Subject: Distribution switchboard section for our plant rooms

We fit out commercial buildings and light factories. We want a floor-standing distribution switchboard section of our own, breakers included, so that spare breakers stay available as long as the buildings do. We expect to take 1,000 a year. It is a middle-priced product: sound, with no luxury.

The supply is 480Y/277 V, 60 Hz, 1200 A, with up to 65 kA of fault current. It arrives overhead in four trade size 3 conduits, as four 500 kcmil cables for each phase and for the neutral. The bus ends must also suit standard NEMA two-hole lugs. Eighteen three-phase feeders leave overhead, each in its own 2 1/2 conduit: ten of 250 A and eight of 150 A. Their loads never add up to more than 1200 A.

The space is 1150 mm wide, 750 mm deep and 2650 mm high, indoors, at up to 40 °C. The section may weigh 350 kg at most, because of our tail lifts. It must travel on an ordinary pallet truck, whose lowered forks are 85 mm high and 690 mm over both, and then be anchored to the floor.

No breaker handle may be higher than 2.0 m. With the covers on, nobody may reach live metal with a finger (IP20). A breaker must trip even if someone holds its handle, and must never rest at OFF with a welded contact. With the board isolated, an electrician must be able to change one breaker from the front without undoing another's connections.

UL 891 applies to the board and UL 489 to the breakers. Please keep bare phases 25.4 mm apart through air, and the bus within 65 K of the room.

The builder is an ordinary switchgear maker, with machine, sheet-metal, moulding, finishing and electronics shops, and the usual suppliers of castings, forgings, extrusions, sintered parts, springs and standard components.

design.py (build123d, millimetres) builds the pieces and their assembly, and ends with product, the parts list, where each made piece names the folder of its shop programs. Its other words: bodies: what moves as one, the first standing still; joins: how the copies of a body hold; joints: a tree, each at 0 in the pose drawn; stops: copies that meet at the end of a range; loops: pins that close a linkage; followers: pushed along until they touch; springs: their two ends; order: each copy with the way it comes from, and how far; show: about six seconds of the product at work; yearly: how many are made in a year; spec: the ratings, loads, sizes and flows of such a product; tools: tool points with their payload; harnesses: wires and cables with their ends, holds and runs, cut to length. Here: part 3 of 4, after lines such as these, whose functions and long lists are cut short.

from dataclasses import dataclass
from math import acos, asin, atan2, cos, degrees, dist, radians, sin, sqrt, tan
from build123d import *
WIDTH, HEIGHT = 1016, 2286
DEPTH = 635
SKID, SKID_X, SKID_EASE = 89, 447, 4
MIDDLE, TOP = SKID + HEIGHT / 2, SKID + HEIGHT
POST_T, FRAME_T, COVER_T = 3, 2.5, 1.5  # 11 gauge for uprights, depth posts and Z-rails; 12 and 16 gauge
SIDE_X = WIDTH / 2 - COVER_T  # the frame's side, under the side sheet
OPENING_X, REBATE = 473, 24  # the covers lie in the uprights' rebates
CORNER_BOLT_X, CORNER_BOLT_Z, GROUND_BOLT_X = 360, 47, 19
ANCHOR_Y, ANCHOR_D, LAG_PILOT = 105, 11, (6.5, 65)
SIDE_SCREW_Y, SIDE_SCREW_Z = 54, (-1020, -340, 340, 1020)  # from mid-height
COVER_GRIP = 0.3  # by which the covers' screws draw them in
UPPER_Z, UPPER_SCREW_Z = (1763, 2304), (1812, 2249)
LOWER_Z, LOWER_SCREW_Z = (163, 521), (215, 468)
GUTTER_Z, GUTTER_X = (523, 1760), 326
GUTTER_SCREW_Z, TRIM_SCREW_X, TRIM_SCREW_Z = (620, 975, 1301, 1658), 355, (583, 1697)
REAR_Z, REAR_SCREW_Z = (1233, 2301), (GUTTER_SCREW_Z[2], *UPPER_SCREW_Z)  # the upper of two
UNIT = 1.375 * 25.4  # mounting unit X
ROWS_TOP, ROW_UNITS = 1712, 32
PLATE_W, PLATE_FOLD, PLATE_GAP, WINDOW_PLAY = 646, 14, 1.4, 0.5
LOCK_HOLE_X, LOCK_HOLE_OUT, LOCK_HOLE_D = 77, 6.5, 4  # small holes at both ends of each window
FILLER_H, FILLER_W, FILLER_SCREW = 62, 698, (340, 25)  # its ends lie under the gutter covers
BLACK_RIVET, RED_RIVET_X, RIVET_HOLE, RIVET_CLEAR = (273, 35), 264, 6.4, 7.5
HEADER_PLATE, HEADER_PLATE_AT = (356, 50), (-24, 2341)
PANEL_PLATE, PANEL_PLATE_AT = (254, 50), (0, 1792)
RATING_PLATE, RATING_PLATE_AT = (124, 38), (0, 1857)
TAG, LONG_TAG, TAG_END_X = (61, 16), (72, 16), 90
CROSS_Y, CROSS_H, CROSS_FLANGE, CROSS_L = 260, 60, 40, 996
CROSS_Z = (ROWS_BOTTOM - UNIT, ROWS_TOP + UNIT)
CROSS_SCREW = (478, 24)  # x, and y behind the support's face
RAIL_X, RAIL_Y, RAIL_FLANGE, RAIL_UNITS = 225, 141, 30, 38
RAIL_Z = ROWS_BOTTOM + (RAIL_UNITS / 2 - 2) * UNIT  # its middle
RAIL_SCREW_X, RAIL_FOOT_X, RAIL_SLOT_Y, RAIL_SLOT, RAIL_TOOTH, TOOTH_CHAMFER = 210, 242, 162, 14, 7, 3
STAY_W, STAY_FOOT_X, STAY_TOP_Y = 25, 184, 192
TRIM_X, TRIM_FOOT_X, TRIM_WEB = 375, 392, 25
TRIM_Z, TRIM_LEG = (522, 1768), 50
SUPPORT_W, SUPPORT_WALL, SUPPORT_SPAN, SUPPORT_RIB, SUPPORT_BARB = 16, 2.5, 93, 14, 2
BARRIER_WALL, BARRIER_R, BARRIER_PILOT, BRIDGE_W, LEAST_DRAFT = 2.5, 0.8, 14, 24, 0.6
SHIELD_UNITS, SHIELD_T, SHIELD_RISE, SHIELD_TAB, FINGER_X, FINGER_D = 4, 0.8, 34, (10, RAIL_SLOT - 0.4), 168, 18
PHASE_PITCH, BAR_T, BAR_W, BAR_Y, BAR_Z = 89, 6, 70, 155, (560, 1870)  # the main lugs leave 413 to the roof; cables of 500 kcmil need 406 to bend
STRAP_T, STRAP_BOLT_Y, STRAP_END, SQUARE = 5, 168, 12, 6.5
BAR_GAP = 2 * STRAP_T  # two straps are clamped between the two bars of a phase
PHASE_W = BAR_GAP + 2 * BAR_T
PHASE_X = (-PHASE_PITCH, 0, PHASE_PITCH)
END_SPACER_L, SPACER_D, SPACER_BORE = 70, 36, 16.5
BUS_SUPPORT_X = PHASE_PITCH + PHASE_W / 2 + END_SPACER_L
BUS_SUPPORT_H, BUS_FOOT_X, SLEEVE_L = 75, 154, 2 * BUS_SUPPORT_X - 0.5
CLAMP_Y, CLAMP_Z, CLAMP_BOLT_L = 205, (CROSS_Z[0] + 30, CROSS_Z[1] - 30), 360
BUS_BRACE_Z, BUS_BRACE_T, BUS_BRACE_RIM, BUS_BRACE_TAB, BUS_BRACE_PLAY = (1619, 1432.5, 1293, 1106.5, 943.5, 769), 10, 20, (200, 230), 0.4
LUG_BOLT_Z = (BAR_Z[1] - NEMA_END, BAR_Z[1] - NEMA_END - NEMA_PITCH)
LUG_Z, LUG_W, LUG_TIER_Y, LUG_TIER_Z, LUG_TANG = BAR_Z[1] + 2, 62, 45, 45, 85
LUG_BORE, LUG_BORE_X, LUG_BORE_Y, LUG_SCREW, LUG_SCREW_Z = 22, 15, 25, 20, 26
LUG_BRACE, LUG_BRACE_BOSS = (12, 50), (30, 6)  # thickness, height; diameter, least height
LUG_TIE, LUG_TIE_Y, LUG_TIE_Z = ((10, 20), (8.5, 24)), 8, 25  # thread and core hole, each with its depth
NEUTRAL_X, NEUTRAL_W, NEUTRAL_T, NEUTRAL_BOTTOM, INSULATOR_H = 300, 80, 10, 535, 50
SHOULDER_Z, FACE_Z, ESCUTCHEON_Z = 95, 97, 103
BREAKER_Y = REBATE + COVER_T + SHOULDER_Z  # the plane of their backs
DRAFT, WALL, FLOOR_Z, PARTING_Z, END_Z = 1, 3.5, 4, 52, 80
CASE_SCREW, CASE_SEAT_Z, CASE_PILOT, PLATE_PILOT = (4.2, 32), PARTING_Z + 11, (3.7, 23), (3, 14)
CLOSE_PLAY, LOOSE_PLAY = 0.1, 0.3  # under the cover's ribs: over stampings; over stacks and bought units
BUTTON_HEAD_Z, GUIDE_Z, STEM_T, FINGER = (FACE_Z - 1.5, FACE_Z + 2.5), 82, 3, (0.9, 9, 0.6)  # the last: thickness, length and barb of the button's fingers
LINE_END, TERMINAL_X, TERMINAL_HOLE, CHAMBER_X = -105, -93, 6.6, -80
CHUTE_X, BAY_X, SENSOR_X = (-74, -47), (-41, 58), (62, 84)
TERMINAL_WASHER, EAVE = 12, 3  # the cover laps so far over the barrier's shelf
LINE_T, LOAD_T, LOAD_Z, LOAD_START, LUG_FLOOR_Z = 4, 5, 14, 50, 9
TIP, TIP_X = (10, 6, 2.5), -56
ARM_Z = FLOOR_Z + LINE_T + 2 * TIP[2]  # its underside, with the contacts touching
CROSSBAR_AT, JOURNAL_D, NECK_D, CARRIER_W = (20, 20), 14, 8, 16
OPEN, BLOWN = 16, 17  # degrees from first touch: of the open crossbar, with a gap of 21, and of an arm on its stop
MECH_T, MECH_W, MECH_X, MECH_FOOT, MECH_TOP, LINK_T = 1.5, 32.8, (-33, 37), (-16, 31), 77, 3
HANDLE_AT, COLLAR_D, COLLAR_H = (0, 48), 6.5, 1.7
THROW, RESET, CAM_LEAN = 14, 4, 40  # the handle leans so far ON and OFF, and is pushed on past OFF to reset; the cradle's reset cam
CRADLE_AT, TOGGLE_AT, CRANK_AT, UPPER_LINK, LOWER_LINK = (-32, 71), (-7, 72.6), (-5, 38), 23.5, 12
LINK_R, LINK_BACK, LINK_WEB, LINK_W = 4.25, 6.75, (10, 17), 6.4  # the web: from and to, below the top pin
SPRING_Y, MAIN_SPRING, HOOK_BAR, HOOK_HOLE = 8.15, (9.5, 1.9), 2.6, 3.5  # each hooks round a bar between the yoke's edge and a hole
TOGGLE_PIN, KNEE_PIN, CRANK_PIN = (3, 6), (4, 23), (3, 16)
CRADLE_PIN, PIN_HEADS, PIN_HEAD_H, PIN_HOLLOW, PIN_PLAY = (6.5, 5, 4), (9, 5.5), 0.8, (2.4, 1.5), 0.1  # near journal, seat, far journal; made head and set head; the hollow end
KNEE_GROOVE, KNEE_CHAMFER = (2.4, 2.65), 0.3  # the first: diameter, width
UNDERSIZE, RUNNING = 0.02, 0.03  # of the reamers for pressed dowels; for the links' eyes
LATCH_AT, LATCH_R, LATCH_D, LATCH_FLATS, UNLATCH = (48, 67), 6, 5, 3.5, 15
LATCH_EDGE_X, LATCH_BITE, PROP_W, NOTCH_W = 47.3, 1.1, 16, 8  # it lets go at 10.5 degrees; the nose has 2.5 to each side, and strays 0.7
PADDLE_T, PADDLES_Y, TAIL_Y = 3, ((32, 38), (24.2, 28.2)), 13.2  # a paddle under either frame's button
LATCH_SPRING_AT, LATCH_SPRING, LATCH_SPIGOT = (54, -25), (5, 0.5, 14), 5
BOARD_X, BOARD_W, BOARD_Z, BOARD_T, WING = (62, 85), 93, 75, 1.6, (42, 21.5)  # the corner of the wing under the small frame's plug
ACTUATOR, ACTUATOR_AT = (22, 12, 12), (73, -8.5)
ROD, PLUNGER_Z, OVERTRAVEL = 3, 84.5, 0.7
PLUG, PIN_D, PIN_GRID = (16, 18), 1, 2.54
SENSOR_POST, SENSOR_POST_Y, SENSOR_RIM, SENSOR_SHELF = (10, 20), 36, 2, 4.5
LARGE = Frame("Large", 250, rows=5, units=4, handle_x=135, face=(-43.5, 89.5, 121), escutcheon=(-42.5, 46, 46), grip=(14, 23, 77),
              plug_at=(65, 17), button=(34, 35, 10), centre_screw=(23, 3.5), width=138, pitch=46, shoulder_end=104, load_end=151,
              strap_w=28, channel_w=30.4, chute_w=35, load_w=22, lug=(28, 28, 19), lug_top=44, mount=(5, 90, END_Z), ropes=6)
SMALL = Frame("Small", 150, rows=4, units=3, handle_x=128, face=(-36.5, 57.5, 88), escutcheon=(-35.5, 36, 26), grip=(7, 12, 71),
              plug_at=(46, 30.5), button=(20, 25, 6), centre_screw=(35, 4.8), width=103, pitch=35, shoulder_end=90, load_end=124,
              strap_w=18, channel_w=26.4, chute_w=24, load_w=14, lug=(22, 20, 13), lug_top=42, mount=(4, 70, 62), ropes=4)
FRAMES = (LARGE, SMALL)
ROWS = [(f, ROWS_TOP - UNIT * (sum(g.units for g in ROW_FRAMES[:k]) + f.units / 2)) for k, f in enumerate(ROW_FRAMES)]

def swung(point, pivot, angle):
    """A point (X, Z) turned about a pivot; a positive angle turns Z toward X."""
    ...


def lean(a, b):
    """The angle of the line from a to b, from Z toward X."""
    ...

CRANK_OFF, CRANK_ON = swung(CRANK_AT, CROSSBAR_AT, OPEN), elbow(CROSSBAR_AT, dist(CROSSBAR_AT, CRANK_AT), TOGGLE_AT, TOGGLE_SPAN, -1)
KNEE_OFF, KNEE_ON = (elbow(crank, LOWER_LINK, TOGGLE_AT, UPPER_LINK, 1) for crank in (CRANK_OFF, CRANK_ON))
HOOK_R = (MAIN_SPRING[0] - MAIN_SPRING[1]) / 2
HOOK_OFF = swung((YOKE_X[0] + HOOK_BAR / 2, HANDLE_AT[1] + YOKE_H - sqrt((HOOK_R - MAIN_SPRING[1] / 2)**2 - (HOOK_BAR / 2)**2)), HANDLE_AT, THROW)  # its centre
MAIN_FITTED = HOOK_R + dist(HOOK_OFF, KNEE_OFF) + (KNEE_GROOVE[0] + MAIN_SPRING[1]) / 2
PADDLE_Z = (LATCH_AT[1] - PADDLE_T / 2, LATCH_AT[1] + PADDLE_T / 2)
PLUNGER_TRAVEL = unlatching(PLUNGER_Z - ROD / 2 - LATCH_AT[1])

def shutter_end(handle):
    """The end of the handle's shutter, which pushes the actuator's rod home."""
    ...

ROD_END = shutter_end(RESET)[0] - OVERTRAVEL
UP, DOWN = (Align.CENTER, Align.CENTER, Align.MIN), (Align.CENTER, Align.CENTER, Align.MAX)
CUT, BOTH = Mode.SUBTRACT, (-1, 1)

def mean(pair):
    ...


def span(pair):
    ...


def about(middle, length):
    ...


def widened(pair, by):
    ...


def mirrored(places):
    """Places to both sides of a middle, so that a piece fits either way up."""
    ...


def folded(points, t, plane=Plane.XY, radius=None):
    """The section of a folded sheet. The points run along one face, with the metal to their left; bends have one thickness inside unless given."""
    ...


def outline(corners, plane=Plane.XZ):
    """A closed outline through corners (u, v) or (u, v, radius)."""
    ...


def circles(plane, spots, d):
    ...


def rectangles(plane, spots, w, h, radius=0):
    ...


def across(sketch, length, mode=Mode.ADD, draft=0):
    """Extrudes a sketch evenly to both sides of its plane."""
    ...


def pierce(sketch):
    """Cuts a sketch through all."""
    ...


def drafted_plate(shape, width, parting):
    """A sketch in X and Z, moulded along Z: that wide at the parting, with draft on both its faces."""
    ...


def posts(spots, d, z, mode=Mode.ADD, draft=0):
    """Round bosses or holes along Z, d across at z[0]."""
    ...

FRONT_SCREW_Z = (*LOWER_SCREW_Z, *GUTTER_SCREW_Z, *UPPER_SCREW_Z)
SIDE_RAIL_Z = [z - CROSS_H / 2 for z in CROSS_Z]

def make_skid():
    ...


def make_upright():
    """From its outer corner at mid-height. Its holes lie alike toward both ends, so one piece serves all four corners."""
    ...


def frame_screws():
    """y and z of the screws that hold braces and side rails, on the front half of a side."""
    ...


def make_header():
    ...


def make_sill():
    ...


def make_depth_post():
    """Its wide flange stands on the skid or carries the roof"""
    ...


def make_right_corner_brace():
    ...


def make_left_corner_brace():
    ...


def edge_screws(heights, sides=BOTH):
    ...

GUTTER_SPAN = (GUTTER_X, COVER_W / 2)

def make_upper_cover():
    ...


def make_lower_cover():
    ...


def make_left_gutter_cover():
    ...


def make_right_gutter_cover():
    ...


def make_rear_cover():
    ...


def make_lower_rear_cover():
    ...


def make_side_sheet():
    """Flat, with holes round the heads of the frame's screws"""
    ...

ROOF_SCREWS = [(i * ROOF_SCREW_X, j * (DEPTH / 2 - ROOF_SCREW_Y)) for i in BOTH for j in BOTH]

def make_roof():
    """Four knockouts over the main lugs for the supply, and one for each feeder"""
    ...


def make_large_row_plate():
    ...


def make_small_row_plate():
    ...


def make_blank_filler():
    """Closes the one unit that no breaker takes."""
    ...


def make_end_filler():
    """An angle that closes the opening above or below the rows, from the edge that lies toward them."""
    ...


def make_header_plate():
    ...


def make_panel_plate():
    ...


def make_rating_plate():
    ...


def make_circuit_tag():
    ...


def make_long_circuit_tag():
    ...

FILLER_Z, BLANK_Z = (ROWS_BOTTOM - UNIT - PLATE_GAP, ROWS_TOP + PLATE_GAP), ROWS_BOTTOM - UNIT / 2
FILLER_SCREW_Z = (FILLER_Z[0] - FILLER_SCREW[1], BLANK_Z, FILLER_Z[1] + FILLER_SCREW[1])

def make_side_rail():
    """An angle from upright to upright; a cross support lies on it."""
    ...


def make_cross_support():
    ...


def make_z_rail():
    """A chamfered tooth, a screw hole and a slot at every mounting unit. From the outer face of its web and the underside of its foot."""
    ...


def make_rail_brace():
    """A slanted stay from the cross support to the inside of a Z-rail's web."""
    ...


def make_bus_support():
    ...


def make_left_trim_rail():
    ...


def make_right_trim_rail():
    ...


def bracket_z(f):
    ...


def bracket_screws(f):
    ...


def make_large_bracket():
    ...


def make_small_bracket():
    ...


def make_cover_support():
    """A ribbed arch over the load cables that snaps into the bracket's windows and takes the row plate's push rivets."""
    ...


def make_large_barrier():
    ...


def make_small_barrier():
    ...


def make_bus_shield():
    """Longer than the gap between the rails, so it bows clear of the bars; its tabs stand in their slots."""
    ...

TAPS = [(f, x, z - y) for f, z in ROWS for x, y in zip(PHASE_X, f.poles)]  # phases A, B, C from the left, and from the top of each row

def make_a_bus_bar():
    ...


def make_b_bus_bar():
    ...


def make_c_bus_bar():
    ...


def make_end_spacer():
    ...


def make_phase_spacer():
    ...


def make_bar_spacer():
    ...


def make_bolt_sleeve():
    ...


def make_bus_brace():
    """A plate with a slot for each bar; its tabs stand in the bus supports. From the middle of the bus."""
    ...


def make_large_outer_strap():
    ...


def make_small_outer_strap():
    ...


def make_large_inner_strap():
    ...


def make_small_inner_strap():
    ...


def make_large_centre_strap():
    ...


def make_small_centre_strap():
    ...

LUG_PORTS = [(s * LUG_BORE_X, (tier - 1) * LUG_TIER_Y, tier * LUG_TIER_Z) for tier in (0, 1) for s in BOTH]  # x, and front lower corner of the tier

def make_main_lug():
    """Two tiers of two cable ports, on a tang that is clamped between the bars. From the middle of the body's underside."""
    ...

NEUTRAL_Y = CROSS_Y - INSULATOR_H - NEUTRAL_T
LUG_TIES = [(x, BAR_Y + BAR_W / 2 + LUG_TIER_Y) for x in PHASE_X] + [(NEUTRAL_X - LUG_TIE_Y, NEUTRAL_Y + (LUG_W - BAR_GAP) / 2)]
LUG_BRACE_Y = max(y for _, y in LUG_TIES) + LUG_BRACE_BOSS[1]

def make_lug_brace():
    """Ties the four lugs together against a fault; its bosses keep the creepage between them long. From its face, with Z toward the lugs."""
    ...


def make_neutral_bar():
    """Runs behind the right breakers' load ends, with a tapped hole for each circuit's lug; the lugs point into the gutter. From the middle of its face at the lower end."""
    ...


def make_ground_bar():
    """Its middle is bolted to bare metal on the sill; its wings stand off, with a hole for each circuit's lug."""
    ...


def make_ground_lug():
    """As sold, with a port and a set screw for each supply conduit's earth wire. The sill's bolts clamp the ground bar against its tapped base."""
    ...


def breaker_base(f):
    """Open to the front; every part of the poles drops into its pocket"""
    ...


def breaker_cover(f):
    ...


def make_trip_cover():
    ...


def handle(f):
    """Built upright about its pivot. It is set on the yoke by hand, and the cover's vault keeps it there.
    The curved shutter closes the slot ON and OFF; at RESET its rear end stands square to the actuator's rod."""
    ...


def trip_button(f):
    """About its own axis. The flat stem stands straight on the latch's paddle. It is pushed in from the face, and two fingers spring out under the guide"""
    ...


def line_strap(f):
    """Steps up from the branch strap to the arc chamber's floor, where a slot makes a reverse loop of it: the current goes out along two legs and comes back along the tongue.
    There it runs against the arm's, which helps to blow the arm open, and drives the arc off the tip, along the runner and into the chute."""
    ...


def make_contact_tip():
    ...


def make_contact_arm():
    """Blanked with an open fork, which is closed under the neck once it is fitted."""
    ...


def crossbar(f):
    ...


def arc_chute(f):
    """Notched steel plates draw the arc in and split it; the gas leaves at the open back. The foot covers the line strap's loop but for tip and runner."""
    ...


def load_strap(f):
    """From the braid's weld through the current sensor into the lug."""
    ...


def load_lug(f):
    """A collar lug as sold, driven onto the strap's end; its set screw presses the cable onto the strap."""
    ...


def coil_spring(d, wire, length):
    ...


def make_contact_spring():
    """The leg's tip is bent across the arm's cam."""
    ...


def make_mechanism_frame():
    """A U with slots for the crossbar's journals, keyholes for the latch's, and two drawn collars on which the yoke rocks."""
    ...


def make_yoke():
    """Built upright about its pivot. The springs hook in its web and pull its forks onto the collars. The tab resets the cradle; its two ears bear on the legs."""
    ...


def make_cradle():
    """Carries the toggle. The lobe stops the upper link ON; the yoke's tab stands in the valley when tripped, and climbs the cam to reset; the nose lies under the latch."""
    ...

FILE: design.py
def cradle_pin(flared_end):
    """A stepped rivet, from under its head. It is pressed into the cradle up to a shoulder and turns in the frame, whose far side lies between its last shoulder
    and its flared end. So it holds the cradle in the middle, and ties the frame's sides together."""
    (near, seat, far), (head, flare), (hollow, depth), h = CRADLE_PIN, PIN_HEADS, PIN_HOLLOW, PIN_HEAD_H
    middle = MECH_W / 2 + PIN_PLAY
    end = 2 * middle + (h if flared_end else h * (flare**2 - hollow**2) / (far**2 - hollow**2))
    with BuildPart() as pin:
        for d, z in ((head, -h), (near, middle - LINK_T / 2), (seat, MECH_W - MECH_T), (far, end)):
            posts([(0, 0)], d, (0, z))
        if flared_end:
            posts([(0, 0)], flare, (2 * middle, end))
        posts([(0, 0)], hollow, (end, 2 * middle + h - depth), CUT)
    return pin.part


def make_cradle_pin():
    return cradle_pin(flared_end=True)


def make_upper_link():
    """A narrow U that hangs from its top pin and straddles cradle and lower link."""
    half, r, (high, low) = LINK_W / 2, LINK_R, LINK_WEB
    with BuildPart() as link:
        across(folded([(r, half), (-LINK_BACK, half), (-LINK_BACK, -half), (r, -half)], MECH_T, radius=0.8), 3 * UPPER_LINK)
        across(outline([(r, r, 3.5), (-r, r, 3.5), (-r, -high), (-LINK_BACK, -high), (-LINK_BACK, -low), (-r, -low), (-r, -UPPER_LINK - r, 3.5), (r, -UPPER_LINK - r, 3.5)]),
               LINK_W, Mode.INTERSECT)
        pierce(circles(Plane.XZ, [(0, 0)], TOGGLE_PIN[0] + RUNNING))
        pierce(circles(Plane.XZ, [(0, -UPPER_LINK)], KNEE_PIN[0] - UNDERSIZE))
    return link.part


def make_lower_link():
    with BuildPart() as link:
        with BuildSketch(Plane.XZ) as blank:
            with Locations((0, LOWER_LINK / 2)):
                SlotCenterToCenter(LOWER_LINK, 2 * LINK_R, rotation=90)
        across(blank.sketch, LINK_T)
        pierce(circles(Plane.XZ, [(0, 0)], CRANK_PIN[0] + RUNNING))
        pierce(circles(Plane.XZ, [(0, LOWER_LINK)], KNEE_PIN[0] + RUNNING))
    return link.part


def make_knee_pin():
    """Pressed into both legs of the upper link; the main springs hook in its two grooves."""
    d, length = KNEE_PIN
    with BuildPart() as pin:
        Cylinder(d / 2, length, align=UP)
        chamfer(pin.edges().filter_by(GeomType.CIRCLE), KNEE_CHAMFER)
        revolve(rectangles(Plane.XZ, [(d / 2, length / 2 + s * SPRING_Y) for s in BOTH], d - KNEE_GROOVE[0], KNEE_GROOVE[1]), Axis.Z, mode=CUT)
    return pin.part


def make_main_spring():
    d, wire = MAIN_SPRING
    with BuildPart() as spring:
        with BuildSketch(Plane.XY.offset(HOOK_R)) as section:
            with Locations((-HOOK_R, 0)):
                Circle(wire / 2 - 0.01)
            split(bisect_by=Plane.YZ.offset(-HOOK_R))
        extrude(section.sketch, amount=HOOK_R + wire)
        revolve(section.sketch, Axis((0, 0, HOOK_R), (0, -1, 0)), 230)
        mirror(about=Plane.XY.offset(MAIN_FITTED / 2))
        with Locations((0, 0, 2 * HOOK_R)):
            add(coil_spring(d, wire, MAIN_FITTED - 4 * HOOK_R))
    return spring.part


def latch_arm(x, z, draft=0):
    """The section of the latch's shaft with a flat arm from x[0] to x[1] and from z[0] to z[1], blended into it."""
    side = [(abs(up - LATCH_AT[1]) * tan(radians(draft)), up) for up in sorted({*z, LATCH_AT[1]})]
    with BuildSketch(Plane.XZ) as section:
        Polygon(*[(x[1] - taper, up) for taper, up in side], *[(x[0] + taper, up) for taper, up in reversed(side)], align=None)
        with Locations(LATCH_AT):
            Circle(LATCH_D / 2)
        fillet([v for v in section.vertices() if abs(dist((v.X, v.Y), LATCH_AT) - LATCH_D / 2) < 0.01 and abs(v.Y - LATCH_AT[1]) > 0.01], 1)
    return section.sketch


def latch_notch():
    """From the latch's edge up: the room through which the freed nose rises."""
    (x, z), edge = LATCH_AT, (LATCH_EDGE_X, LATCH_AT[1] - LATCH_R)
    top = swung((edge[0], z + LATCH_D), edge, UNLATCH + 4)
    return drafted_plate(outline([edge, top, (x - LATCH_D - 1, top[1]), (x - LATCH_D, edge[1])]), NOTCH_W, top[1])


def make_latch():
    """A shaft that props the cradle's nose on a short round face. It has paddles for the button, a tail for the actuator and a spigot for its spring.
    Turned a quarter, its flats pass into the frame's keyholes; the tail and a stub keep it between the frame's sides."""
    (x, z), (spring_x, spring_y), r, arm = LATCH_AT, LATCH_SPRING_AT, LATCH_D / 2, about(LATCH_AT[0], PADDLE_T)
    shaft, low = (spring_y - 3, PADDLES_Y[0][1]), z - LATCH_R
    prop = outline([(LATCH_EDGE_X, low - 1), (x + 4, low - 1), (x + 4.5, z), (x + 4, z + r, 1), (x - 1, z + r), (x - r - 0.2, z), (LATCH_EDGE_X - 0.1, low + 0.3)])
    tails = [Pos(Y=s * TAIL_Y) * drafted_plate(latch_arm(widened(arm, 0.17), (z, high), LEAST_DRAFT), PADDLE_T, z) for s, high in zip(BOTH, (PLUNGER_Z + 1, z + LATCH_D))]
    with BuildPart() as latch:
        add(drafted_plate(prop, PROP_W, z))
        across(circles(Plane.XZ, [LATCH_AT], 2 * LATCH_R), MECH_W, Mode.INTERSECT)
        across(circles(Plane.XZ.offset(-mean(shaft)), [LATCH_AT], LATCH_D), span(shaft))
        add(latch_notch(), mode=CUT)
        pierce(rectangles(Plane.XY, [(x + s * (LATCH_FLATS / 2 + 1), y) for s in BOTH for y in mirrored([MECH_W / 2 - 0.5])], 2, 2.3))
        for f, y in zip(FRAMES, PADDLES_Y):
            across(Pos(Y=mean(y)) * latch_arm((f.button[0] - STEM_T / 2, x), PADDLE_Z), span(y))
        across(Pos(Y=spring_y) * latch_arm((x, spring_x + 3), PADDLE_Z), 6)
        posts([LATCH_SPRING_AT], LATCH_SPRING[0] - 2 * LATCH_SPRING[1], (PADDLE_Z[1], PADDLE_Z[1] + LATCH_SPIGOT), draft=6)
        add(tails)
    return latch.part


def make_latch_spring():
    return coil_spring(*LATCH_SPRING)


# ---- Trip unit

SENSOR_PINS = [(SENSOR_X[1] - 4, SENSOR_POST_Y + (k - 2.5) * PIN_GRID) for k in range(6)]
SCREEN_PINS = [(SENSOR_X[1] - 3, -SENSOR_POST_Y + s * PIN_GRID) for s in BOTH]
ACTUATOR_PINS = [(ACTUATOR_AT[0] + s * 3 * PIN_GRID, ACTUATOR_AT[1]) for s in BOTH]
PLUG_PINS = [(0, s * PIN_GRID) for s in BOTH]
PLUG_SOCKETS = [(f.plug_at[0] + x, f.plug_at[1] + y) for f in FRAMES for x, y in PLUG_PINS]


def current_sensor(f):
    """Three screened current transformers potted in one block; its rim, posts and pins carry the trip board. A shelf reaches over the latch and under the board's wing,
    and takes the push on the rating plug. The straps are bonded in its windows, so the unit is calibrated as one."""
    top, under, post = Plane.XY.offset(PARTING_Z - LOOSE_PLAY), BOARD_Z - SENSOR_SHELF, SENSOR_X[1] - SENSOR_POST[0] + 2
    shelf = [(WING[0], BOARD_Z), (WING[0], under), (LATCH_AT[0] + LATCH_D, under), (SENSOR_X[0], top.origin.Z), (post, top.origin.Z), (post, BOARD_Z)]
    with BuildPart() as sensor:
        extrude(rectangles(top, [(mean(SENSOR_X), 0)], span(SENSOR_X), f.width - 2 * WALL - 2.4, 2), amount=FLOOR_Z - top.origin.Z)
        pierce(rectangles(Plane.YZ, [(y, LOAD_Z + LOAD_T / 2) for y in f.poles], f.load_w + 0.3, LOAD_T + 0.2))
        extrude(rectangles(top, [(SENSOR_X[1] - SENSOR_POST[0] / 2, s * SENSOR_POST_Y) for s in BOTH], *SENSOR_POST, 2), amount=BOARD_Z - top.origin.Z)
        extrude(rectangles(top, [(SENSOR_X[0] + SENSOR_RIM / 2, 0)], SENSOR_RIM, BOARD_W - 4), amount=BOARD_Z - top.origin.Z)
        across(outline(shelf, Plane.XZ.offset(1.5 - SENSOR_POST_Y)), SENSOR_POST[1] + 3)
        posts(PLUG_SOCKETS[2:], 2.5 * PIN_D, (BOARD_Z, BOARD_Z - 2.5), CUT)
        posts(SENSOR_PINS + SCREEN_PINS, PIN_D - 0.2, (BOARD_Z, BOARD_Z + 3))
    return sensor.part


def board_corners(inset=0):
    (front, back), half, (wing_x, wing_y) = widened(BOARD_X, -inset), BOARD_W / 2 - inset, (c + inset for c in WING)
    return [(front, -half), (back, -half), (back, half), (wing_x, half), (wing_x, wing_y), (front, wing_y)]


def make_trip_board():
    """One board for both frames, with a socket for either's rating plug."""
    with BuildPart() as board:
        extrude(outline(board_corners(), Plane.XY), amount=BOARD_T)
        pierce(circles(Plane.XY, SENSOR_PINS + SCREEN_PINS + ACTUATOR_PINS + PLUG_SOCKETS, PIN_D))
    return board.part


def make_actuator():
    nose, axis = Plane.YZ.offset(ACTUATOR_AT[0] - ACTUATOR[0] / 2), [(ACTUATOR_AT[1], PLUNGER_Z)]
    with BuildPart() as case:
        with Locations((*ACTUATOR_AT, BOARD_Z + BOARD_T)):
            Box(*ACTUATOR, align=UP)
        posts(ACTUATOR_PINS, PIN_D - 0.2, (BOARD_Z + BOARD_T, BOARD_Z - 1.5))
        extrude(rectangles(nose, axis, ROD + 0.1, ROD + 0.1), amount=ACTUATOR[0] - 1, mode=CUT)
        extrude(circles(nose.offset(10 - PLUNGER_TRAVEL), axis, 6.1), amount=6 + PLUNGER_TRAVEL + OVERTRAVEL, mode=CUT)
    return case.part


def make_actuator_plunger():
    """The actuator's insulating push rod. Its shoulder strikes the latch's tail; the handle pushes its blade back until the armature is on the magnet, and on against a spring."""
    nose, y, shoulder = ACTUATOR_AT[0] - ACTUATOR[0] / 2, ACTUATOR_AT[1], LATCH_AT[0] + PADDLE_T / 2
    (low, top), toe = about(PLUNGER_Z, ROD), shutter_end(RESET)[1] + 0.5
    with BuildPart() as plunger:
        extrude(rectangles(Plane.YZ.offset(shoulder), [(y, PLUNGER_Z)], ROD, ROD), amount=nose + 20 - shoulder)
        extrude(circles(Plane.YZ.offset(nose + 10), [(y, PLUNGER_Z)], 6), amount=6)
        extrude(rectangles(Plane.YZ.offset(shoulder), [(y, PLUNGER_Z + 1)], 2 * (TAIL_Y + y) + PADDLE_T, ROD + 2), amount=2.5)
        extrude(outline([(ROD_END, toe), (ROD_END + 3, toe), (shoulder + 2.5, low), (shoulder + 2.5, top + 2), (ROD_END, top + 2)], Plane.XZ.offset(-y)), amount=-1.5 * ROD)
    return plunger.part


def make_rating_plug():
    with BuildPart() as plug:
        extrude(rectangles(Plane.XY.offset(BOARD_Z + BOARD_T), [(0, 0)], *PLUG, 1.5), amount=FACE_Z + 1 - BOARD_Z - BOARD_T)
        chamfer(plug.edges().group_by(Axis.Z)[-1], 0.6)
        posts([(0, 0)], 3.5, (FACE_Z + 1, FACE_Z - 1), CUT)  # test jack
        posts(PLUG_PINS, PIN_D + 0.15, (BOARD_Z + BOARD_T, BOARD_Z - 1.5))  # compliant pins
    return plug.part


# ---- The pieces that each frame has in its own size

def make_large_base():
    return breaker_base(LARGE)


def make_small_base():
    return breaker_base(SMALL)


def make_large_cover():
    return breaker_cover(LARGE)


def make_small_cover():
    return breaker_cover(SMALL)


def make_large_handle():
    return handle(LARGE)


def make_small_handle():
    return handle(SMALL)


def make_large_trip_button():
    return trip_button(LARGE)


def make_small_trip_button():
    return trip_button(SMALL)


def make_large_line_strap():
    return line_strap(LARGE)


def make_small_line_strap():
    return line_strap(SMALL)


def make_large_crossbar():
    return crossbar(LARGE)


def make_small_crossbar():
    return crossbar(SMALL)


def make_large_arc_chute():
    return arc_chute(LARGE)


def make_small_arc_chute():
    return arc_chute(SMALL)


def make_large_load_strap():
    return load_strap(LARGE)


def make_small_load_strap():
    return load_strap(SMALL)


# ---- Standard parts

def shank(d, length, point=0.6, tip=None):
    """A plain thread below z = 0, with a chamfer or a point."""
    revolve(outline([(0, 0), (d / 2, 0), (d / 2, point - length), (d / 2 - point if tip is None else tip, -length), (0, -length)]), Axis.Z)


def hexagon(flats, z, mode=Mode.ADD):
    with BuildSketch(Plane.XY.offset(z[0])) as section:
        RegularPolygon(flats / 2, 6, major_radius=False)
    extrude(section.sketch, amount=span(z), mode=mode)


HEX_HEADS = {6: (8, 5, 12, 1.2), 8: (13, 7, 18, 1.5), 10: (15, 9, 22, 2), 12: (18, 11, 26, 2.5)}  # flats, height, flange, its thickness
WASHER_NUTS = {6: (10, 6.8, 14, 1.6), 10: (16, 10.8, 23, 2.4), 12: (18, 13.8, 28, 3)}


def hex_screw(d, length, **point):
    flats, high, flange, rim = HEX_HEADS[d]
    with BuildPart() as screw:
        shank(d, length, **point)
        Cylinder(flange / 2, rim, align=UP)
        hexagon(flats, (rim, high))
    return screw.part


def shoulder_screw(shoulder):
    """Its shoulder is a little shorter than a cover is deep: the serrated head bites into the cover's bare seat and earths it, but cannot dent it."""
    with BuildPart() as screw:
        add(hex_screw(6, 35))
        Cylinder(4, shoulder, align=DOWN)
    return screw.part


def washer_nut(d):
    """A hexagon nut with a captive conical washer."""
    flats, high, washer, cone = WASHER_NUTS[d]
    with BuildPart() as nut:
        revolve(outline([(0, 0), (washer / 2, 0), (washer / 2, cone * 0.7), (flats * 0.6, cone), (0, cone)]), Axis.Z)
        hexagon(flats, (cone, high))
        pierce(circles(Plane.XY, [(0, 0)], d))
    return nut.part


def pan_screw(d, length, head, high, **point):
    with BuildPart() as screw:
        shank(d, length, **point)
        revolve(outline([(0, 0), (head / 2, 0), (head / 2, high * 0.55), (head * 0.33, high), (0, high)]), Axis.Z)
        with Locations((0, 0, high)):
            for angle in (0, 90):
                Box(head / 2, d / 5, high / 2, rotation=(0, 0, angle), align=DOWN, mode=CUT)
    return screw.part


def tapping_screw(d, length):
    return pan_screw(d, length, 1.9 * d, 0.83 * d, point=0.8 * d, tip=0.1 * d)


def make_terminal_screw():
    """A socket screw M6 x 18 with a captive conical washer."""
    with BuildPart() as screw:
        shank(6, 16.4)
        revolve(outline([(0, 0), (TERMINAL_WASHER / 2, 0), (TERMINAL_WASHER / 2, 1.3), (5, 1.6), (5, 7.6), (0, 7.6)]), Axis.Z)
        hexagon(5, (7.6, 4), CUT)
    return screw.part


def make_carriage_bolt():
    """DIN 603 M6 x 35."""
    with BuildPart() as bolt:
        with BuildSketch(Plane.XZ):
            with BuildLine():
                Polyline((0, 3.5), (0, 0), (8, 0))
                TangentArc((0, 3.5), (8, 0), tangent=(1, 0))
            make_face()
        revolve(axis=Axis.Z)
        Box(6.2, 6.2, 4, align=DOWN)
        shank(6, 35)
    return bolt.part


def make_lug_screw():
    """ISO 4026 M20 x 20."""
    with BuildPart() as screw:
        shank(LUG_SCREW, LUG_SCREW)
        hexagon(10, (0, -7.8), CUT)
    return screw.part


def dowel(d, length):
    with BuildPart() as pin:
        Cylinder(d / 2, length, align=UP)
        chamfer(pin.edges().filter_by(GeomType.CIRCLE), d / 10)
    return pin.part


def push_rivet(head):
    """A nylon rivet whose split barb springs out behind a grip of 4."""
    r, grip = RIVET_HOLE / 2 - 0.05, COVER_T + SUPPORT_WALL
    with BuildPart() as rivet:
        revolve(outline([(0, 2), (head / 4, 2), (head / 2, 0.8), (head / 2, 0), (r, 0), (r, -grip), (r + 0.5, -grip), (r - 1, -grip - 5), (0, -grip - 5)]), Axis.Z)
        with Locations((0, 0, -1)):
            Box(1.8, head, 10, align=DOWN, mode=CUT)
    return rivet.part


def make_insulator():
    """A polyester standoff 50 high with an M10 insert at each end."""
    with BuildPart() as post:
        Cylinder(20, INSULATOR_H, align=UP)
        with BuildSketch(Plane.XY.offset(15)):
            RegularPolygon(25, 8)
        extrude(amount=20)
        for z in ((0, 17.5), (INSULATOR_H, INSULATOR_H - 17.5)):
            posts([(0, 0)], 10, z, CUT)
    return post.part


# ---- Where the copies stand

RIGHT, LEFT, FRONT, BACK, ABOVE, BELOW = (1, 0, 0), (-1, 0, 0), (0, -1, 0), (0, 1, 0), (0, 0, 1), (0, 0, -1)


def facing(point, way):
    """Stands a fastener on a point, with its head toward the given way."""
    return Plane(point, x_dir=(0, 1, 0) if way[0] else (1, 0, 0), z_dir=way).location


def at(point, angle=0, y=0):
    """A place (X, Z) in a breaker, turned about the poles' axis."""
    return Location((point[0], y, point[1]), (0, angle, 0))


def pin_at(point, pin):
    return facing((point[0], -pin[1] / 2, point[1]), (0, 1, 0))


# Numbered as the circuits are: from the top, odd on the left
BREAKERS = [(f, Plane((s * f.handle_x, BREAKER_Y, z), x_dir=(s, 0, 0), z_dir=(0, -1, 0)).location) for f, z in ROWS for s in BOTH]
OPENED = at(CROSSBAR_AT, OPEN) * at(CROSSBAR_AT).inverse()
MAIN_SPRINGS = [at(HOOK_OFF, lean(HOOK_OFF, KNEE_OFF), s * SPRING_Y) * Pos(Z=-HOOK_R) for s in BOTH]


def in_breakers(*spots, frame=None):
    return [place * spot for f, place in BREAKERS if frame in (None, f) for spot in spots or [Location()]]


def in_poles(spot=Location(), frame=None):
    return [place * Pos(Y=y) * spot for f, place in BREAKERS if frame in (None, f) for y in f.poles]


def in_walls(x, z, frame=None):
    return [place * Pos(x, y, z) for f, place in BREAKERS if frame in (None, f) for y in f.walls]


def copies(piece, places):
    return [place * piece for place in places]


def on_front(spots, y=0):
    return [facing((x, y, z), FRONT) for x, z in spots]


def on_sides(x, spots):
    """Left, then right; each spot (y, z) at the front, then at the back."""
    return [facing((s * x, depth, z), (s, 0, 0)) for s in BOTH for y, z in spots for depth in (y, DEPTH - y)]


def left_and_right(x, y, z):
    """A piece drawn for the right, and its copy upside down on the left."""
    return [Location((-x, y, z), (0, 180, 0)), Pos(x, y, z)]


def on_clamps(starts):
    return [facing((x, CLAMP_Y, z), RIGHT) for x in starts for z in CLAMP_Z]


def phase_bars(x):
    return [Pos(x + s * (BAR_GAP + BAR_T) / 2, BAR_Y, BAR_Z[0]) for s in BOTH]


def lug_bolt_ends(side):
    """The seats of the heads (-1) or nuts (1): three phases, then the neutral."""
    seats = [((x + side * PHASE_W / 2, BAR_Y + BAR_W / 2), (side, 0, 0)) for x in PHASE_X] + [((NEUTRAL_X, NEUTRAL_Y - side * NEUTRAL_T), (0, -side, 0))]
    return [facing((*seat, z), way) for seat, way in seats for z in LUG_BOLT_Z]


def on_cross_supports(x, t=FRAME_T):
    return on_front([(s * x, z) for z in CROSS_Z for s in BOTH], CROSS_Y - t)


def in_row(x, z, side):
    return Plane((x, BREAKER_Y, z), x_dir=(side, 0, 0), z_dir=FRONT).location


def side_straps(frame):
    return [in_row(x, z, -x / PHASE_PITCH) for f, x, z in TAPS if f is frame and x]


def row_halves(frame, sides=BOTH):
    return [in_row(0, z, s) for f, z in ROWS if f is frame for s in sides]


CENTRE = Pos(0, DEPTH / 2, MIDDLE)

AS_DRAWN, BACK_TO_FRONT, LEFT_OVER, BACK_OVER = (CENTRE * Rot(*turn) * CENTRE.inverse() for turn in ((0, 0, 0), (0, 0, 180), (0, 180, 0), (180, 0, 0)))
CORNERS = (AS_DRAWN, BACK_TO_FRONT, LEFT_OVER, BACK_OVER)
MAIN_LUGS = [Pos(x, BAR_Y + BAR_W / 2, LUG_Z) for x in PHASE_X] + [Location((NEUTRAL_X, NEUTRAL_Y - BAR_GAP / 2, LUG_Z), (0, 0, 90))]
TIE_BOLTS = [facing((x, LUG_BRACE_Y + LUG_BRACE[0], LUG_Z + LUG_TIE_Z), BACK) for x, _ in LUG_TIES]
LONG_TAG_AT, NO_TAG_AT = (ROWS[4][1], -1), (ROWS[8][1], 1)
TAGS = [(z, s) for _, z in ROWS for s in BOTH if (z, s) not in (LONG_TAG_AT, NO_TAG_AT)]
SCREWS = {  # M6 x 12, by what they hold
    "frame": on_sides(SIDE_X, frame_screws()),
    "cross supports": [facing((s * CROSS_SCREW[0], CROSS_Y + CROSS_SCREW[1], z - FRAME_T), BELOW) for z in SIDE_RAIL_Z for s in BOTH],
    "brace feet": on_cross_supports(STAY_FOOT_X),
    "brace heads": [facing((s * RAIL_X, STAY_TOP_Y, z), (s, 0, 0)) for s in BOTH for z in CROSS_Z],
    "trim rails": on_cross_supports(TRIM_FOOT_X),
    "brackets": on_front([(s * RAIL_SCREW_X, bracket_z(f) + up) for f in FRAMES for s in BOTH for up in bracket_screws(f)], RAIL_Y - FRAME_T),
    "row plates": on_front([(-FILLER_SCREW[0], z) for _, z in ROWS], REBATE),
    "fillers": on_front([(s * FILLER_SCREW[0], z) for z in FILLER_SCREW_Z for s in BOTH], REBATE),
    "side sheets": on_sides(WIDTH / 2, [(SIDE_SCREW_Y, MIDDLE + z) for z in SIDE_SCREW_Z]),
    "roof": [Pos(x, DEPTH / 2 + y, TOP + COVER_T) for x, y in ROOF_SCREWS],
}
BOLTS = {  # M8 x 16
    "posts": [turn * spot for turn in CORNERS for spot in on_front([(s * CORNER_BOLT_X, SKID + CORNER_BOLT_Z) for s in BOTH])],
    "ground bar": on_front([(s * GROUND_BOLT_X, SKID + CORNER_BOLT_Z) for s in BOTH]),
    "bus supports": on_cross_supports(BUS_FOOT_X),
    "rails": on_cross_supports(RAIL_FOOT_X, POST_T),
}
COVER_SCREWS = {
    "front": on_front(edge_screws(FRONT_SCREW_Z)),
    "rear": [turn * spot for turn in (BACK_TO_FRONT, BACK_OVER) for spot in on_front(edge_screws(REAR_SCREW_Z))],
}


def every(sets):
    return [place for places in sets.values() for place in places]


if __name__ == "__main__":
    assembly = Compound(children=[
        *copies(make_skid(), [Pos(s * SKID_X, DEPTH / 2) for s in BOTH]),  # Skid
        *copies(make_upright(), [turn * Pos(SIDE_X, 0, MIDDLE) for turn in CORNERS]),  # Upright
        *copies(make_sill(), [turn * Pos(Z=SKID) for turn in CORNERS[:2]]),  # Sill
        *copies(make_header(), [turn * Pos(Z=SKID) for turn in CORNERS[2:]]),  # Header
        *copies(make_depth_post(), [turn * Pos(SIDE_X, DEPTH / 2, SKID) for turn in CORNERS]),  # Depth post
        *copies(make_right_corner_brace(), [turn * Pos(SIDE_X, 0, SKID) for turn in CORNERS]),  # Right corner brace
        *copies(make_left_corner_brace(), [turn * Pos(-SIDE_X, 0, SKID) for turn in CORNERS]),  # Left corner brace
        *copies(hex_screw(10, 60, point=8, tip=1), [Pos(s * SKID_X, y, SKID + POST_T + FRAME_T) for s in BOTH for y in (ANCHOR_Y, DEPTH - ANCHOR_Y)]),  # Lag screw
        *copies(hex_screw(6, 12), every(SCREWS)),  # Frame screw
        *copies(hex_screw(8, 16), every(BOLTS)),  # Frame bolt
        *copies(shoulder_screw(REBATE - COVER_GRIP), every(COVER_SCREWS)),  # Cover screw
        *copies(shoulder_screw(REBATE + COVER_T - COVER_GRIP), on_front([(s * TRIM_SCREW_X, z) for s in BOTH for z in TRIM_SCREW_Z])),  # Trim screw
        Pos(Z=mean(UPPER_Z)) * make_upper_cover(),  # Upper cover-1
        Pos(Z=mean(LOWER_Z)) * make_lower_cover(),  # Lower cover-1
        Pos(-mean(GUTTER_SPAN), 0, mean(GUTTER_Z)) * make_left_gutter_cover(),  # Left gutter cover-1
        Pos(mean(GUTTER_SPAN), 0, mean(GUTTER_Z)) * make_right_gutter_cover(),  # Right gutter cover-1
        BACK_TO_FRONT * Pos(Z=mean(REAR_Z)) * make_rear_cover(),  # Rear cover-1
        BACK_TO_FRONT * Pos(Z=2 * MIDDLE - mean(REAR_Z)) * make_lower_rear_cover(),  # Lower rear cover-1
        *copies(make_side_sheet(), [turn * Pos(SIDE_X, DEPTH / 2, MIDDLE) for turn in (BACK_TO_FRONT, AS_DRAWN)]),  # Side sheet
        Pos(0, DEPTH / 2, TOP) * make_roof(),  # Roof-1
        *copies(make_large_row_plate(), [Pos(0, REBATE, z) for f, z in ROWS if f is LARGE]),  # Large row plate
        *copies(make_small_row_plate(), [Pos(0, REBATE, z) for f, z in ROWS if f is SMALL]),  # Small row plate
        *copies(tapping_screw(3.5, 13), [half * Pos(*spot, SHOULDER_Z + COVER_T) for half in row_halves(LARGE)
                                         for spot in ((0, LARGE.centre_screw[0]), (LARGE.handle_x + LARGE.face[1] + WINDOW_PLAY + LOCK_HOLE_OUT, 0))]),  # Large row screw
        *copies(tapping_screw(4.8, 13), [half * Pos(0, SMALL.centre_screw[0], SHOULDER_Z + COVER_T) for half in row_halves(SMALL)]),  # Small row screw
        *copies(push_rivet(14), [half * Pos(BLACK_RIVET[0], s * BLACK_RIVET[1], SHOULDER_Z + COVER_T) for half in row_halves(SMALL) for s in BOTH]),  # Black push rivet
        *copies(push_rivet(10), on_front([(s * RED_RIVET_X, BLANK_Z) for s in BOTH], REBATE)),  # Red push rivet
        Pos(0, REBATE, BLANK_Z) * make_blank_filler(),  # Blank filler-1
        *copies(make_end_filler(), [Location((0, REBATE, z), (0, turn, 0)) for z, turn in zip(FILLER_Z, (180, 0))]),  # End filler
        Pos(HEADER_PLATE_AT[0], 0, HEADER_PLATE_AT[1]) * make_header_plate(),  # Header plate-1
        Pos(PANEL_PLATE_AT[0], 0, PANEL_PLATE_AT[1]) * make_panel_plate(),  # Panel plate-1
        Pos(RATING_PLATE_AT[0], 0, RATING_PLATE_AT[1]) * make_rating_plate(),  # Rating plate-1
        *copies(make_circuit_tag(), [Pos(s * (TAG_END_X - TAG[0] / 2), REBATE, z) for z, s in TAGS]),  # Circuit tag
        Pos(LONG_TAG[0] / 2 - TAG_END_X, REBATE, LONG_TAG_AT[0]) * make_long_circuit_tag(),  # Long circuit tag-1
        *copies(make_side_rail(), [turn * Pos(SIDE_X - POST_T, DEPTH / 2, z) for turn in (BACK_TO_FRONT, AS_DRAWN) for z in SIDE_RAIL_Z]),  # Side rail
        *copies(make_cross_support(), [Pos(0, CROSS_Y, z) for z in CROSS_Z]),  # Cross support
        *copies(make_z_rail(), left_and_right(RAIL_X, CROSS_Y, RAIL_Z)),  # Z rail
        *copies(make_rail_brace(), [place for z in CROSS_Z for place in left_and_right(RAIL_X - POST_T, CROSS_Y, z)]),  # Rail brace
        *copies(make_bus_support(), left_and_right(BUS_SUPPORT_X, CROSS_Y, mean(CROSS_Z))),  # Bus support
        Pos(-TRIM_X, CROSS_Y, TRIM_Z[0]) * make_left_trim_rail(),  # Left trim rail-1
        Pos(TRIM_X, CROSS_Y, TRIM_Z[0]) * make_right_trim_rail(),  # Right trim rail-1
        *copies(make_large_bracket(), [in_row(0, bracket_z(LARGE), s) for s in BOTH]),  # Large bracket
        *copies(make_small_bracket(), [in_row(0, bracket_z(SMALL), s) for s in BOTH]),  # Small bracket
        *copies(make_cover_support(), [half * Pos(X=BLACK_RIVET[0]) for half in row_halves(SMALL)]),  # Cover support
        *copies(make_large_barrier(), row_halves(LARGE, [1])),  # Large barrier
        *copies(make_small_barrier(), row_halves(SMALL, [1])),  # Small barrier
        Pos(0, RAIL_SLOT_Y - RAIL_SLOT / 2, ROWS_TOP + SHIELD_UNITS * UNIT / 2) * make_bus_shield(),  # Bus shield-1
        *copies(make_a_bus_bar(), phase_bars(PHASE_X[0])),  # A bus bar
        *copies(make_b_bus_bar(), phase_bars(PHASE_X[1])),  # B bus bar
        *copies(make_c_bus_bar(), phase_bars(PHASE_X[2])),  # C bus bar
        *copies(make_bus_brace(), [Pos(0, BAR_Y + BAR_W / 2, z) for z in BUS_BRACE_Z]),  # Bus brace
        *copies(make_end_spacer(), on_clamps([-BUS_SUPPORT_X, BUS_SUPPORT_X - END_SPACER_L])),  # End spacer
        *copies(make_phase_spacer(), on_clamps(x + PHASE_W / 2 for x in PHASE_X[:2])),  # Phase spacer
        *copies(make_bar_spacer(), on_clamps(x - BAR_GAP / 2 for x in PHASE_X)),  # Bar spacer
        *copies(make_bolt_sleeve(), on_clamps([-BUS_SUPPORT_X])),  # Bolt sleeve
        *copies(hex_screw(10, CLAMP_BOLT_L), [facing((-BUS_SUPPORT_X - FRAME_T, CLAMP_Y, z), LEFT) for z in CLAMP_Z]),  # Clamp bolt
        *copies(washer_nut(10), on_clamps([BUS_SUPPORT_X + FRAME_T])),  # Clamp nut
        *copies(make_large_outer_strap(), side_straps(LARGE)),  # Large outer strap
        *copies(make_small_outer_strap(), side_straps(SMALL)),  # Small outer strap
        *copies(make_large_inner_strap(), side_straps(LARGE)),  # Large inner strap
        *copies(make_small_inner_strap(), side_straps(SMALL)),  # Small inner strap
        *copies(make_large_centre_strap(), row_halves(LARGE)),  # Large centre strap
        *copies(make_small_centre_strap(), row_halves(SMALL)),  # Small centre strap
        *copies(make_carriage_bolt(), [facing((x - PHASE_W / 2, STRAP_BOLT_Y, z), LEFT) for _, x, z in TAPS]),  # Strap bolt
        *copies(washer_nut(6), [facing((x + PHASE_W / 2, STRAP_BOLT_Y, z), RIGHT) for _, x, z in TAPS]),  # Strap nut
        *copies(make_main_lug(), MAIN_LUGS),  # Main lug
        *copies(make_lug_screw(), [lug * facing((x, y - 6, z + LUG_SCREW_Z), FRONT) for lug in MAIN_LUGS for x, y, z in LUG_PORTS]),  # Lug screw
        *copies(hex_screw(12, 40), lug_bolt_ends(-1)),  # Lug bolt
        *copies(washer_nut(12), lug_bolt_ends(1)),  # Lug nut
        facing((0, LUG_BRACE_Y, LUG_Z + LUG_TIE_Z), FRONT) * make_lug_brace(),  # Lug brace-1
        *copies(hex_screw(10, 35), TIE_BOLTS[:-1]),  # Tie bolt
        TIE_BOLTS[-1] * hex_screw(10, 45),  # Long tie bolt-1
        Pos(NEUTRAL_X, NEUTRAL_Y, NEUTRAL_BOTTOM) * make_neutral_bar(),  # Neutral bar-1
        *copies(make_insulator(), on_front([(NEUTRAL_X, z) for z in CROSS_Z], CROSS_Y)),  # Neutral insulator
        *copies(hex_screw(10, 16), [facing((NEUTRAL_X, CROSS_Y + FRAME_T, z), BACK) for z in CROSS_Z]),  # Insulator bolt
        *copies(hex_screw(10, 25), on_front([(NEUTRAL_X, z) for z in CROSS_Z], NEUTRAL_Y)),  # Neutral bolt
        Pos(0, FRAME_T, SKID + CORNER_BOLT_Z) * make_ground_bar(),  # Ground bar-1
        Pos(0, FRAME_T + STRAP_T, SKID + CORNER_BOLT_Z) * make_ground_lug(),  # Ground lug-1
        *copies(make_terminal_screw(), in_poles(at((TERMINAL_X, LINE_T)))),  # Terminal screw
        *copies(pan_screw(*LARGE.mount[:2], 9.5, 3.7), in_walls(LARGE.lug_x, LARGE.mount[2], LARGE)),  # Large mounting screw
        *copies(pan_screw(*SMALL.mount[:2], 8, 3.1), in_walls(SMALL.lug_x, SMALL.mount[2], SMALL)),  # Small mounting screw
        *copies(make_large_base(), in_breakers(frame=LARGE)),  # Large base
        *copies(make_small_base(), in_breakers(frame=SMALL)),  # Small base
        *copies(make_large_cover(), in_breakers(frame=LARGE)),  # Large cover
        *copies(make_small_cover(), in_breakers(frame=SMALL)),  # Small cover
        *copies(make_trip_cover(), in_breakers(frame=LARGE)),  # Trip cover
        *copies(tapping_screw(*CASE_SCREW), [place * Pos(*spot, CASE_SEAT_Z) for f, place in BREAKERS for spot in f.case_screws]),  # Case screw
        *copies(make_large_handle(), in_breakers(at(HANDLE_AT, THROW), frame=LARGE)),  # Large handle
        *copies(make_small_handle(), in_breakers(at(HANDLE_AT, THROW), frame=SMALL)),  # Small handle
        *copies(make_large_trip_button(), in_breakers(Pos(*LARGE.button[:2]), frame=LARGE)),  # Large trip button
        *copies(make_small_trip_button(), in_breakers(Pos(*SMALL.button[:2]), frame=SMALL)),  # Small trip button
        *copies(make_rating_plug(), [place * Pos(*f.plug_at) for f, place in BREAKERS]),  # Rating plug
        *copies(make_large_line_strap(), in_poles(frame=LARGE)),  # Large line strap
        *copies(make_small_line_strap(), in_poles(frame=SMALL)),  # Small line strap
        *copies(make_contact_tip(), in_poles(at((TIP_X, ARM_Z - 2 * TIP[2])))),  # Fixed contact
        *copies(make_contact_tip(), in_poles(OPENED * at((TIP_X, ARM_Z - TIP[2])))),  # Moving contact
        *copies(make_contact_arm(), in_poles(OPENED)),  # Contact arm
        *copies(make_contact_spring(), in_poles(OPENED)),  # Contact spring
        *copies(make_large_crossbar(), in_breakers(OPENED, frame=LARGE)),  # Large crossbar
        *copies(make_small_crossbar(), in_breakers(OPENED, frame=SMALL)),  # Small crossbar
        *copies(make_large_arc_chute(), in_poles(frame=LARGE)),  # Large arc chute
        *copies(make_small_arc_chute(), in_poles(frame=SMALL)),  # Small arc chute
        *copies(make_large_load_strap(), in_poles(frame=LARGE)),  # Large load strap
        *copies(make_small_load_strap(), in_poles(frame=SMALL)),  # Small load strap
        *copies(load_lug(LARGE), in_poles(Pos(X=LARGE.lug_x), LARGE)),  # Large load lug
        *copies(load_lug(SMALL), in_poles(Pos(X=SMALL.lug_x), SMALL)),  # Small load lug
        *copies(make_mechanism_frame(), in_breakers()),  # Mechanism frame
        *copies(make_yoke(), in_breakers(at(HANDLE_AT, THROW))),  # Yoke
        *copies(make_cradle(), in_breakers()),  # Cradle
        *copies(make_upper_link(), in_breakers(at(TOGGLE_AT, lean(KNEE_OFF, TOGGLE_AT)))),  # Upper link
        *copies(make_lower_link(), in_breakers(at(CRANK_OFF, lean(CRANK_OFF, KNEE_OFF)))),  # Lower link
        *copies(make_cradle_pin(), in_breakers(facing((CRADLE_AT[0], -MECH_W / 2 - PIN_PLAY, CRADLE_AT[1]), BACK))),  # Cradle pin
        *copies(dowel(*TOGGLE_PIN), in_breakers(pin_at(TOGGLE_AT, TOGGLE_PIN))),  # Toggle pin
        *copies(make_knee_pin(), in_breakers(pin_at(KNEE_OFF, KNEE_PIN))),  # Knee pin
        *copies(dowel(*CRANK_PIN), in_breakers(pin_at(CRANK_OFF, CRANK_PIN))),  # Crank pin
        *copies(make_main_spring(), in_breakers(*MAIN_SPRINGS)),  # Main spring
        *copies(make_latch(), in_breakers()),  # Latch
        *copies(make_latch_spring(), in_breakers(Pos(*LATCH_SPRING_AT, PADDLE_Z[1]))),  # Latch spring
        *copies(current_sensor(LARGE), in_breakers(frame=LARGE)),  # Large current sensor
        *copies(current_sensor(SMALL), in_breakers(frame=SMALL)),  # Small current sensor
        *copies(make_trip_board(), in_breakers(Pos(Z=BOARD_Z))),  # Trip board
        *copies(make_actuator(), in_breakers()),  # Actuator
        *copies(make_actuator_plunger(), in_breakers()),  # Actuator plunger
    ])


# ---- The product

pieces, bodies = {}, {"cabinet": []}
joins, joints, stops, loops, followers, springs, braids = [], [], [], [], [], [], []


def made(material, finish, *names, **more):
    pieces.update({name: {"folder": name.lower().replace(" ", "_").replace("-", "_"), "material": material, "finish": finish, **more} for name in names})


def bought(name, sold_as, **more):
    pieces[name] = {"bought": sold_as, **more}


def sized(*names):
    return [f"{f.name} {name}" for name in names for f in FRAMES]


def thread(male, d, pitch, start, end):
    return {"male": male, "d": d, "pitch": pitch, "from": start, "to": end}


def named(piece, *numbers):
    return [f"{piece}-{n}" for n in numbers]


def batch(piece, size, k=1):
    """The k-th set of so many copies."""
    return named(piece, *range(size * (k - 1) + 1, size * k + 1))


def put(names, way=None, travel=60):
    step = {"put": [names] if isinstance(names, str) else names}
    return step if way is None else {**step, "from": list(way), "travel": travel}


made("BMC", "#3b3e44 plastic", *sized("base", "cover"))
made("BMC", "#8a3b2a plastic", *sized("crossbar"))
made("PC V0", "#484c54 plastic", "Trip cover")
made("BMC", "#b4b6b4 plastic", *sized("handle"))
made("PA6 V0", "#a8323c plastic", *sized("trip button"))
made("copper ETP", "silver", *sized("line strap", "load strap"))
made("copper ETP", "copper", "Contact arm", set=True)
made("silver contact AgNi", "silver", "Fixed contact")
made("silver contact AgSnO2", "silver", "Moving contact")
made("laminated pressboard", "steel", *sized("arc chute"))  # a bonded laminate: foot and spacers are pressboard, and every other ply is nickel-plated steel DC01
made("steel DC01", "zinc steel", "Mechanism frame")
made("steel DC01", "blackened steel", "Upper link")
made("structural steel S355", "zinc steel", "Yoke")
made("steel C45", "blackened steel", "Lower link", "Knee pin")
made("case-hardening steel 16MnCr5", "blackened steel", "Cradle")
made("alloy steel 42CrMo4", "blackened steel", "Latch")
made("cold-heading steel C10C", "zinc steel", "Cradle pin", set=True)
made("spring steel", "blackened steel", "Main spring", "Contact spring", "Latch spring")
made("FR4", "green plastic", "Trip board")
bought("Case screw", f"TAPPING {CASE_SCREW[0]}x{CASE_SCREW[1]}")
for name, pin in (("Toggle pin", TOGGLE_PIN), ("Crank pin", CRANK_PIN)):
    bought(name, f"ISO2338 {pin[0]}x{pin[1]}")
bought("Rating plug", "rating plug, two-pin precision resistor module", material="PC V0", finish="#b4b6b4 plastic", grams=8)
FLUX_SHIFTER = "flux-shift trip actuator 12 V 60 ohm 35 N, stroke 5 mm, sprung reset"
bought("Actuator", FLUX_SHIFTER, material="steel", finish="zinc steel", grams=18)
bought("Actuator plunger", FLUX_SHIFTER, material="PBT-GF30 V0", finish="black plastic", grams=1.5)
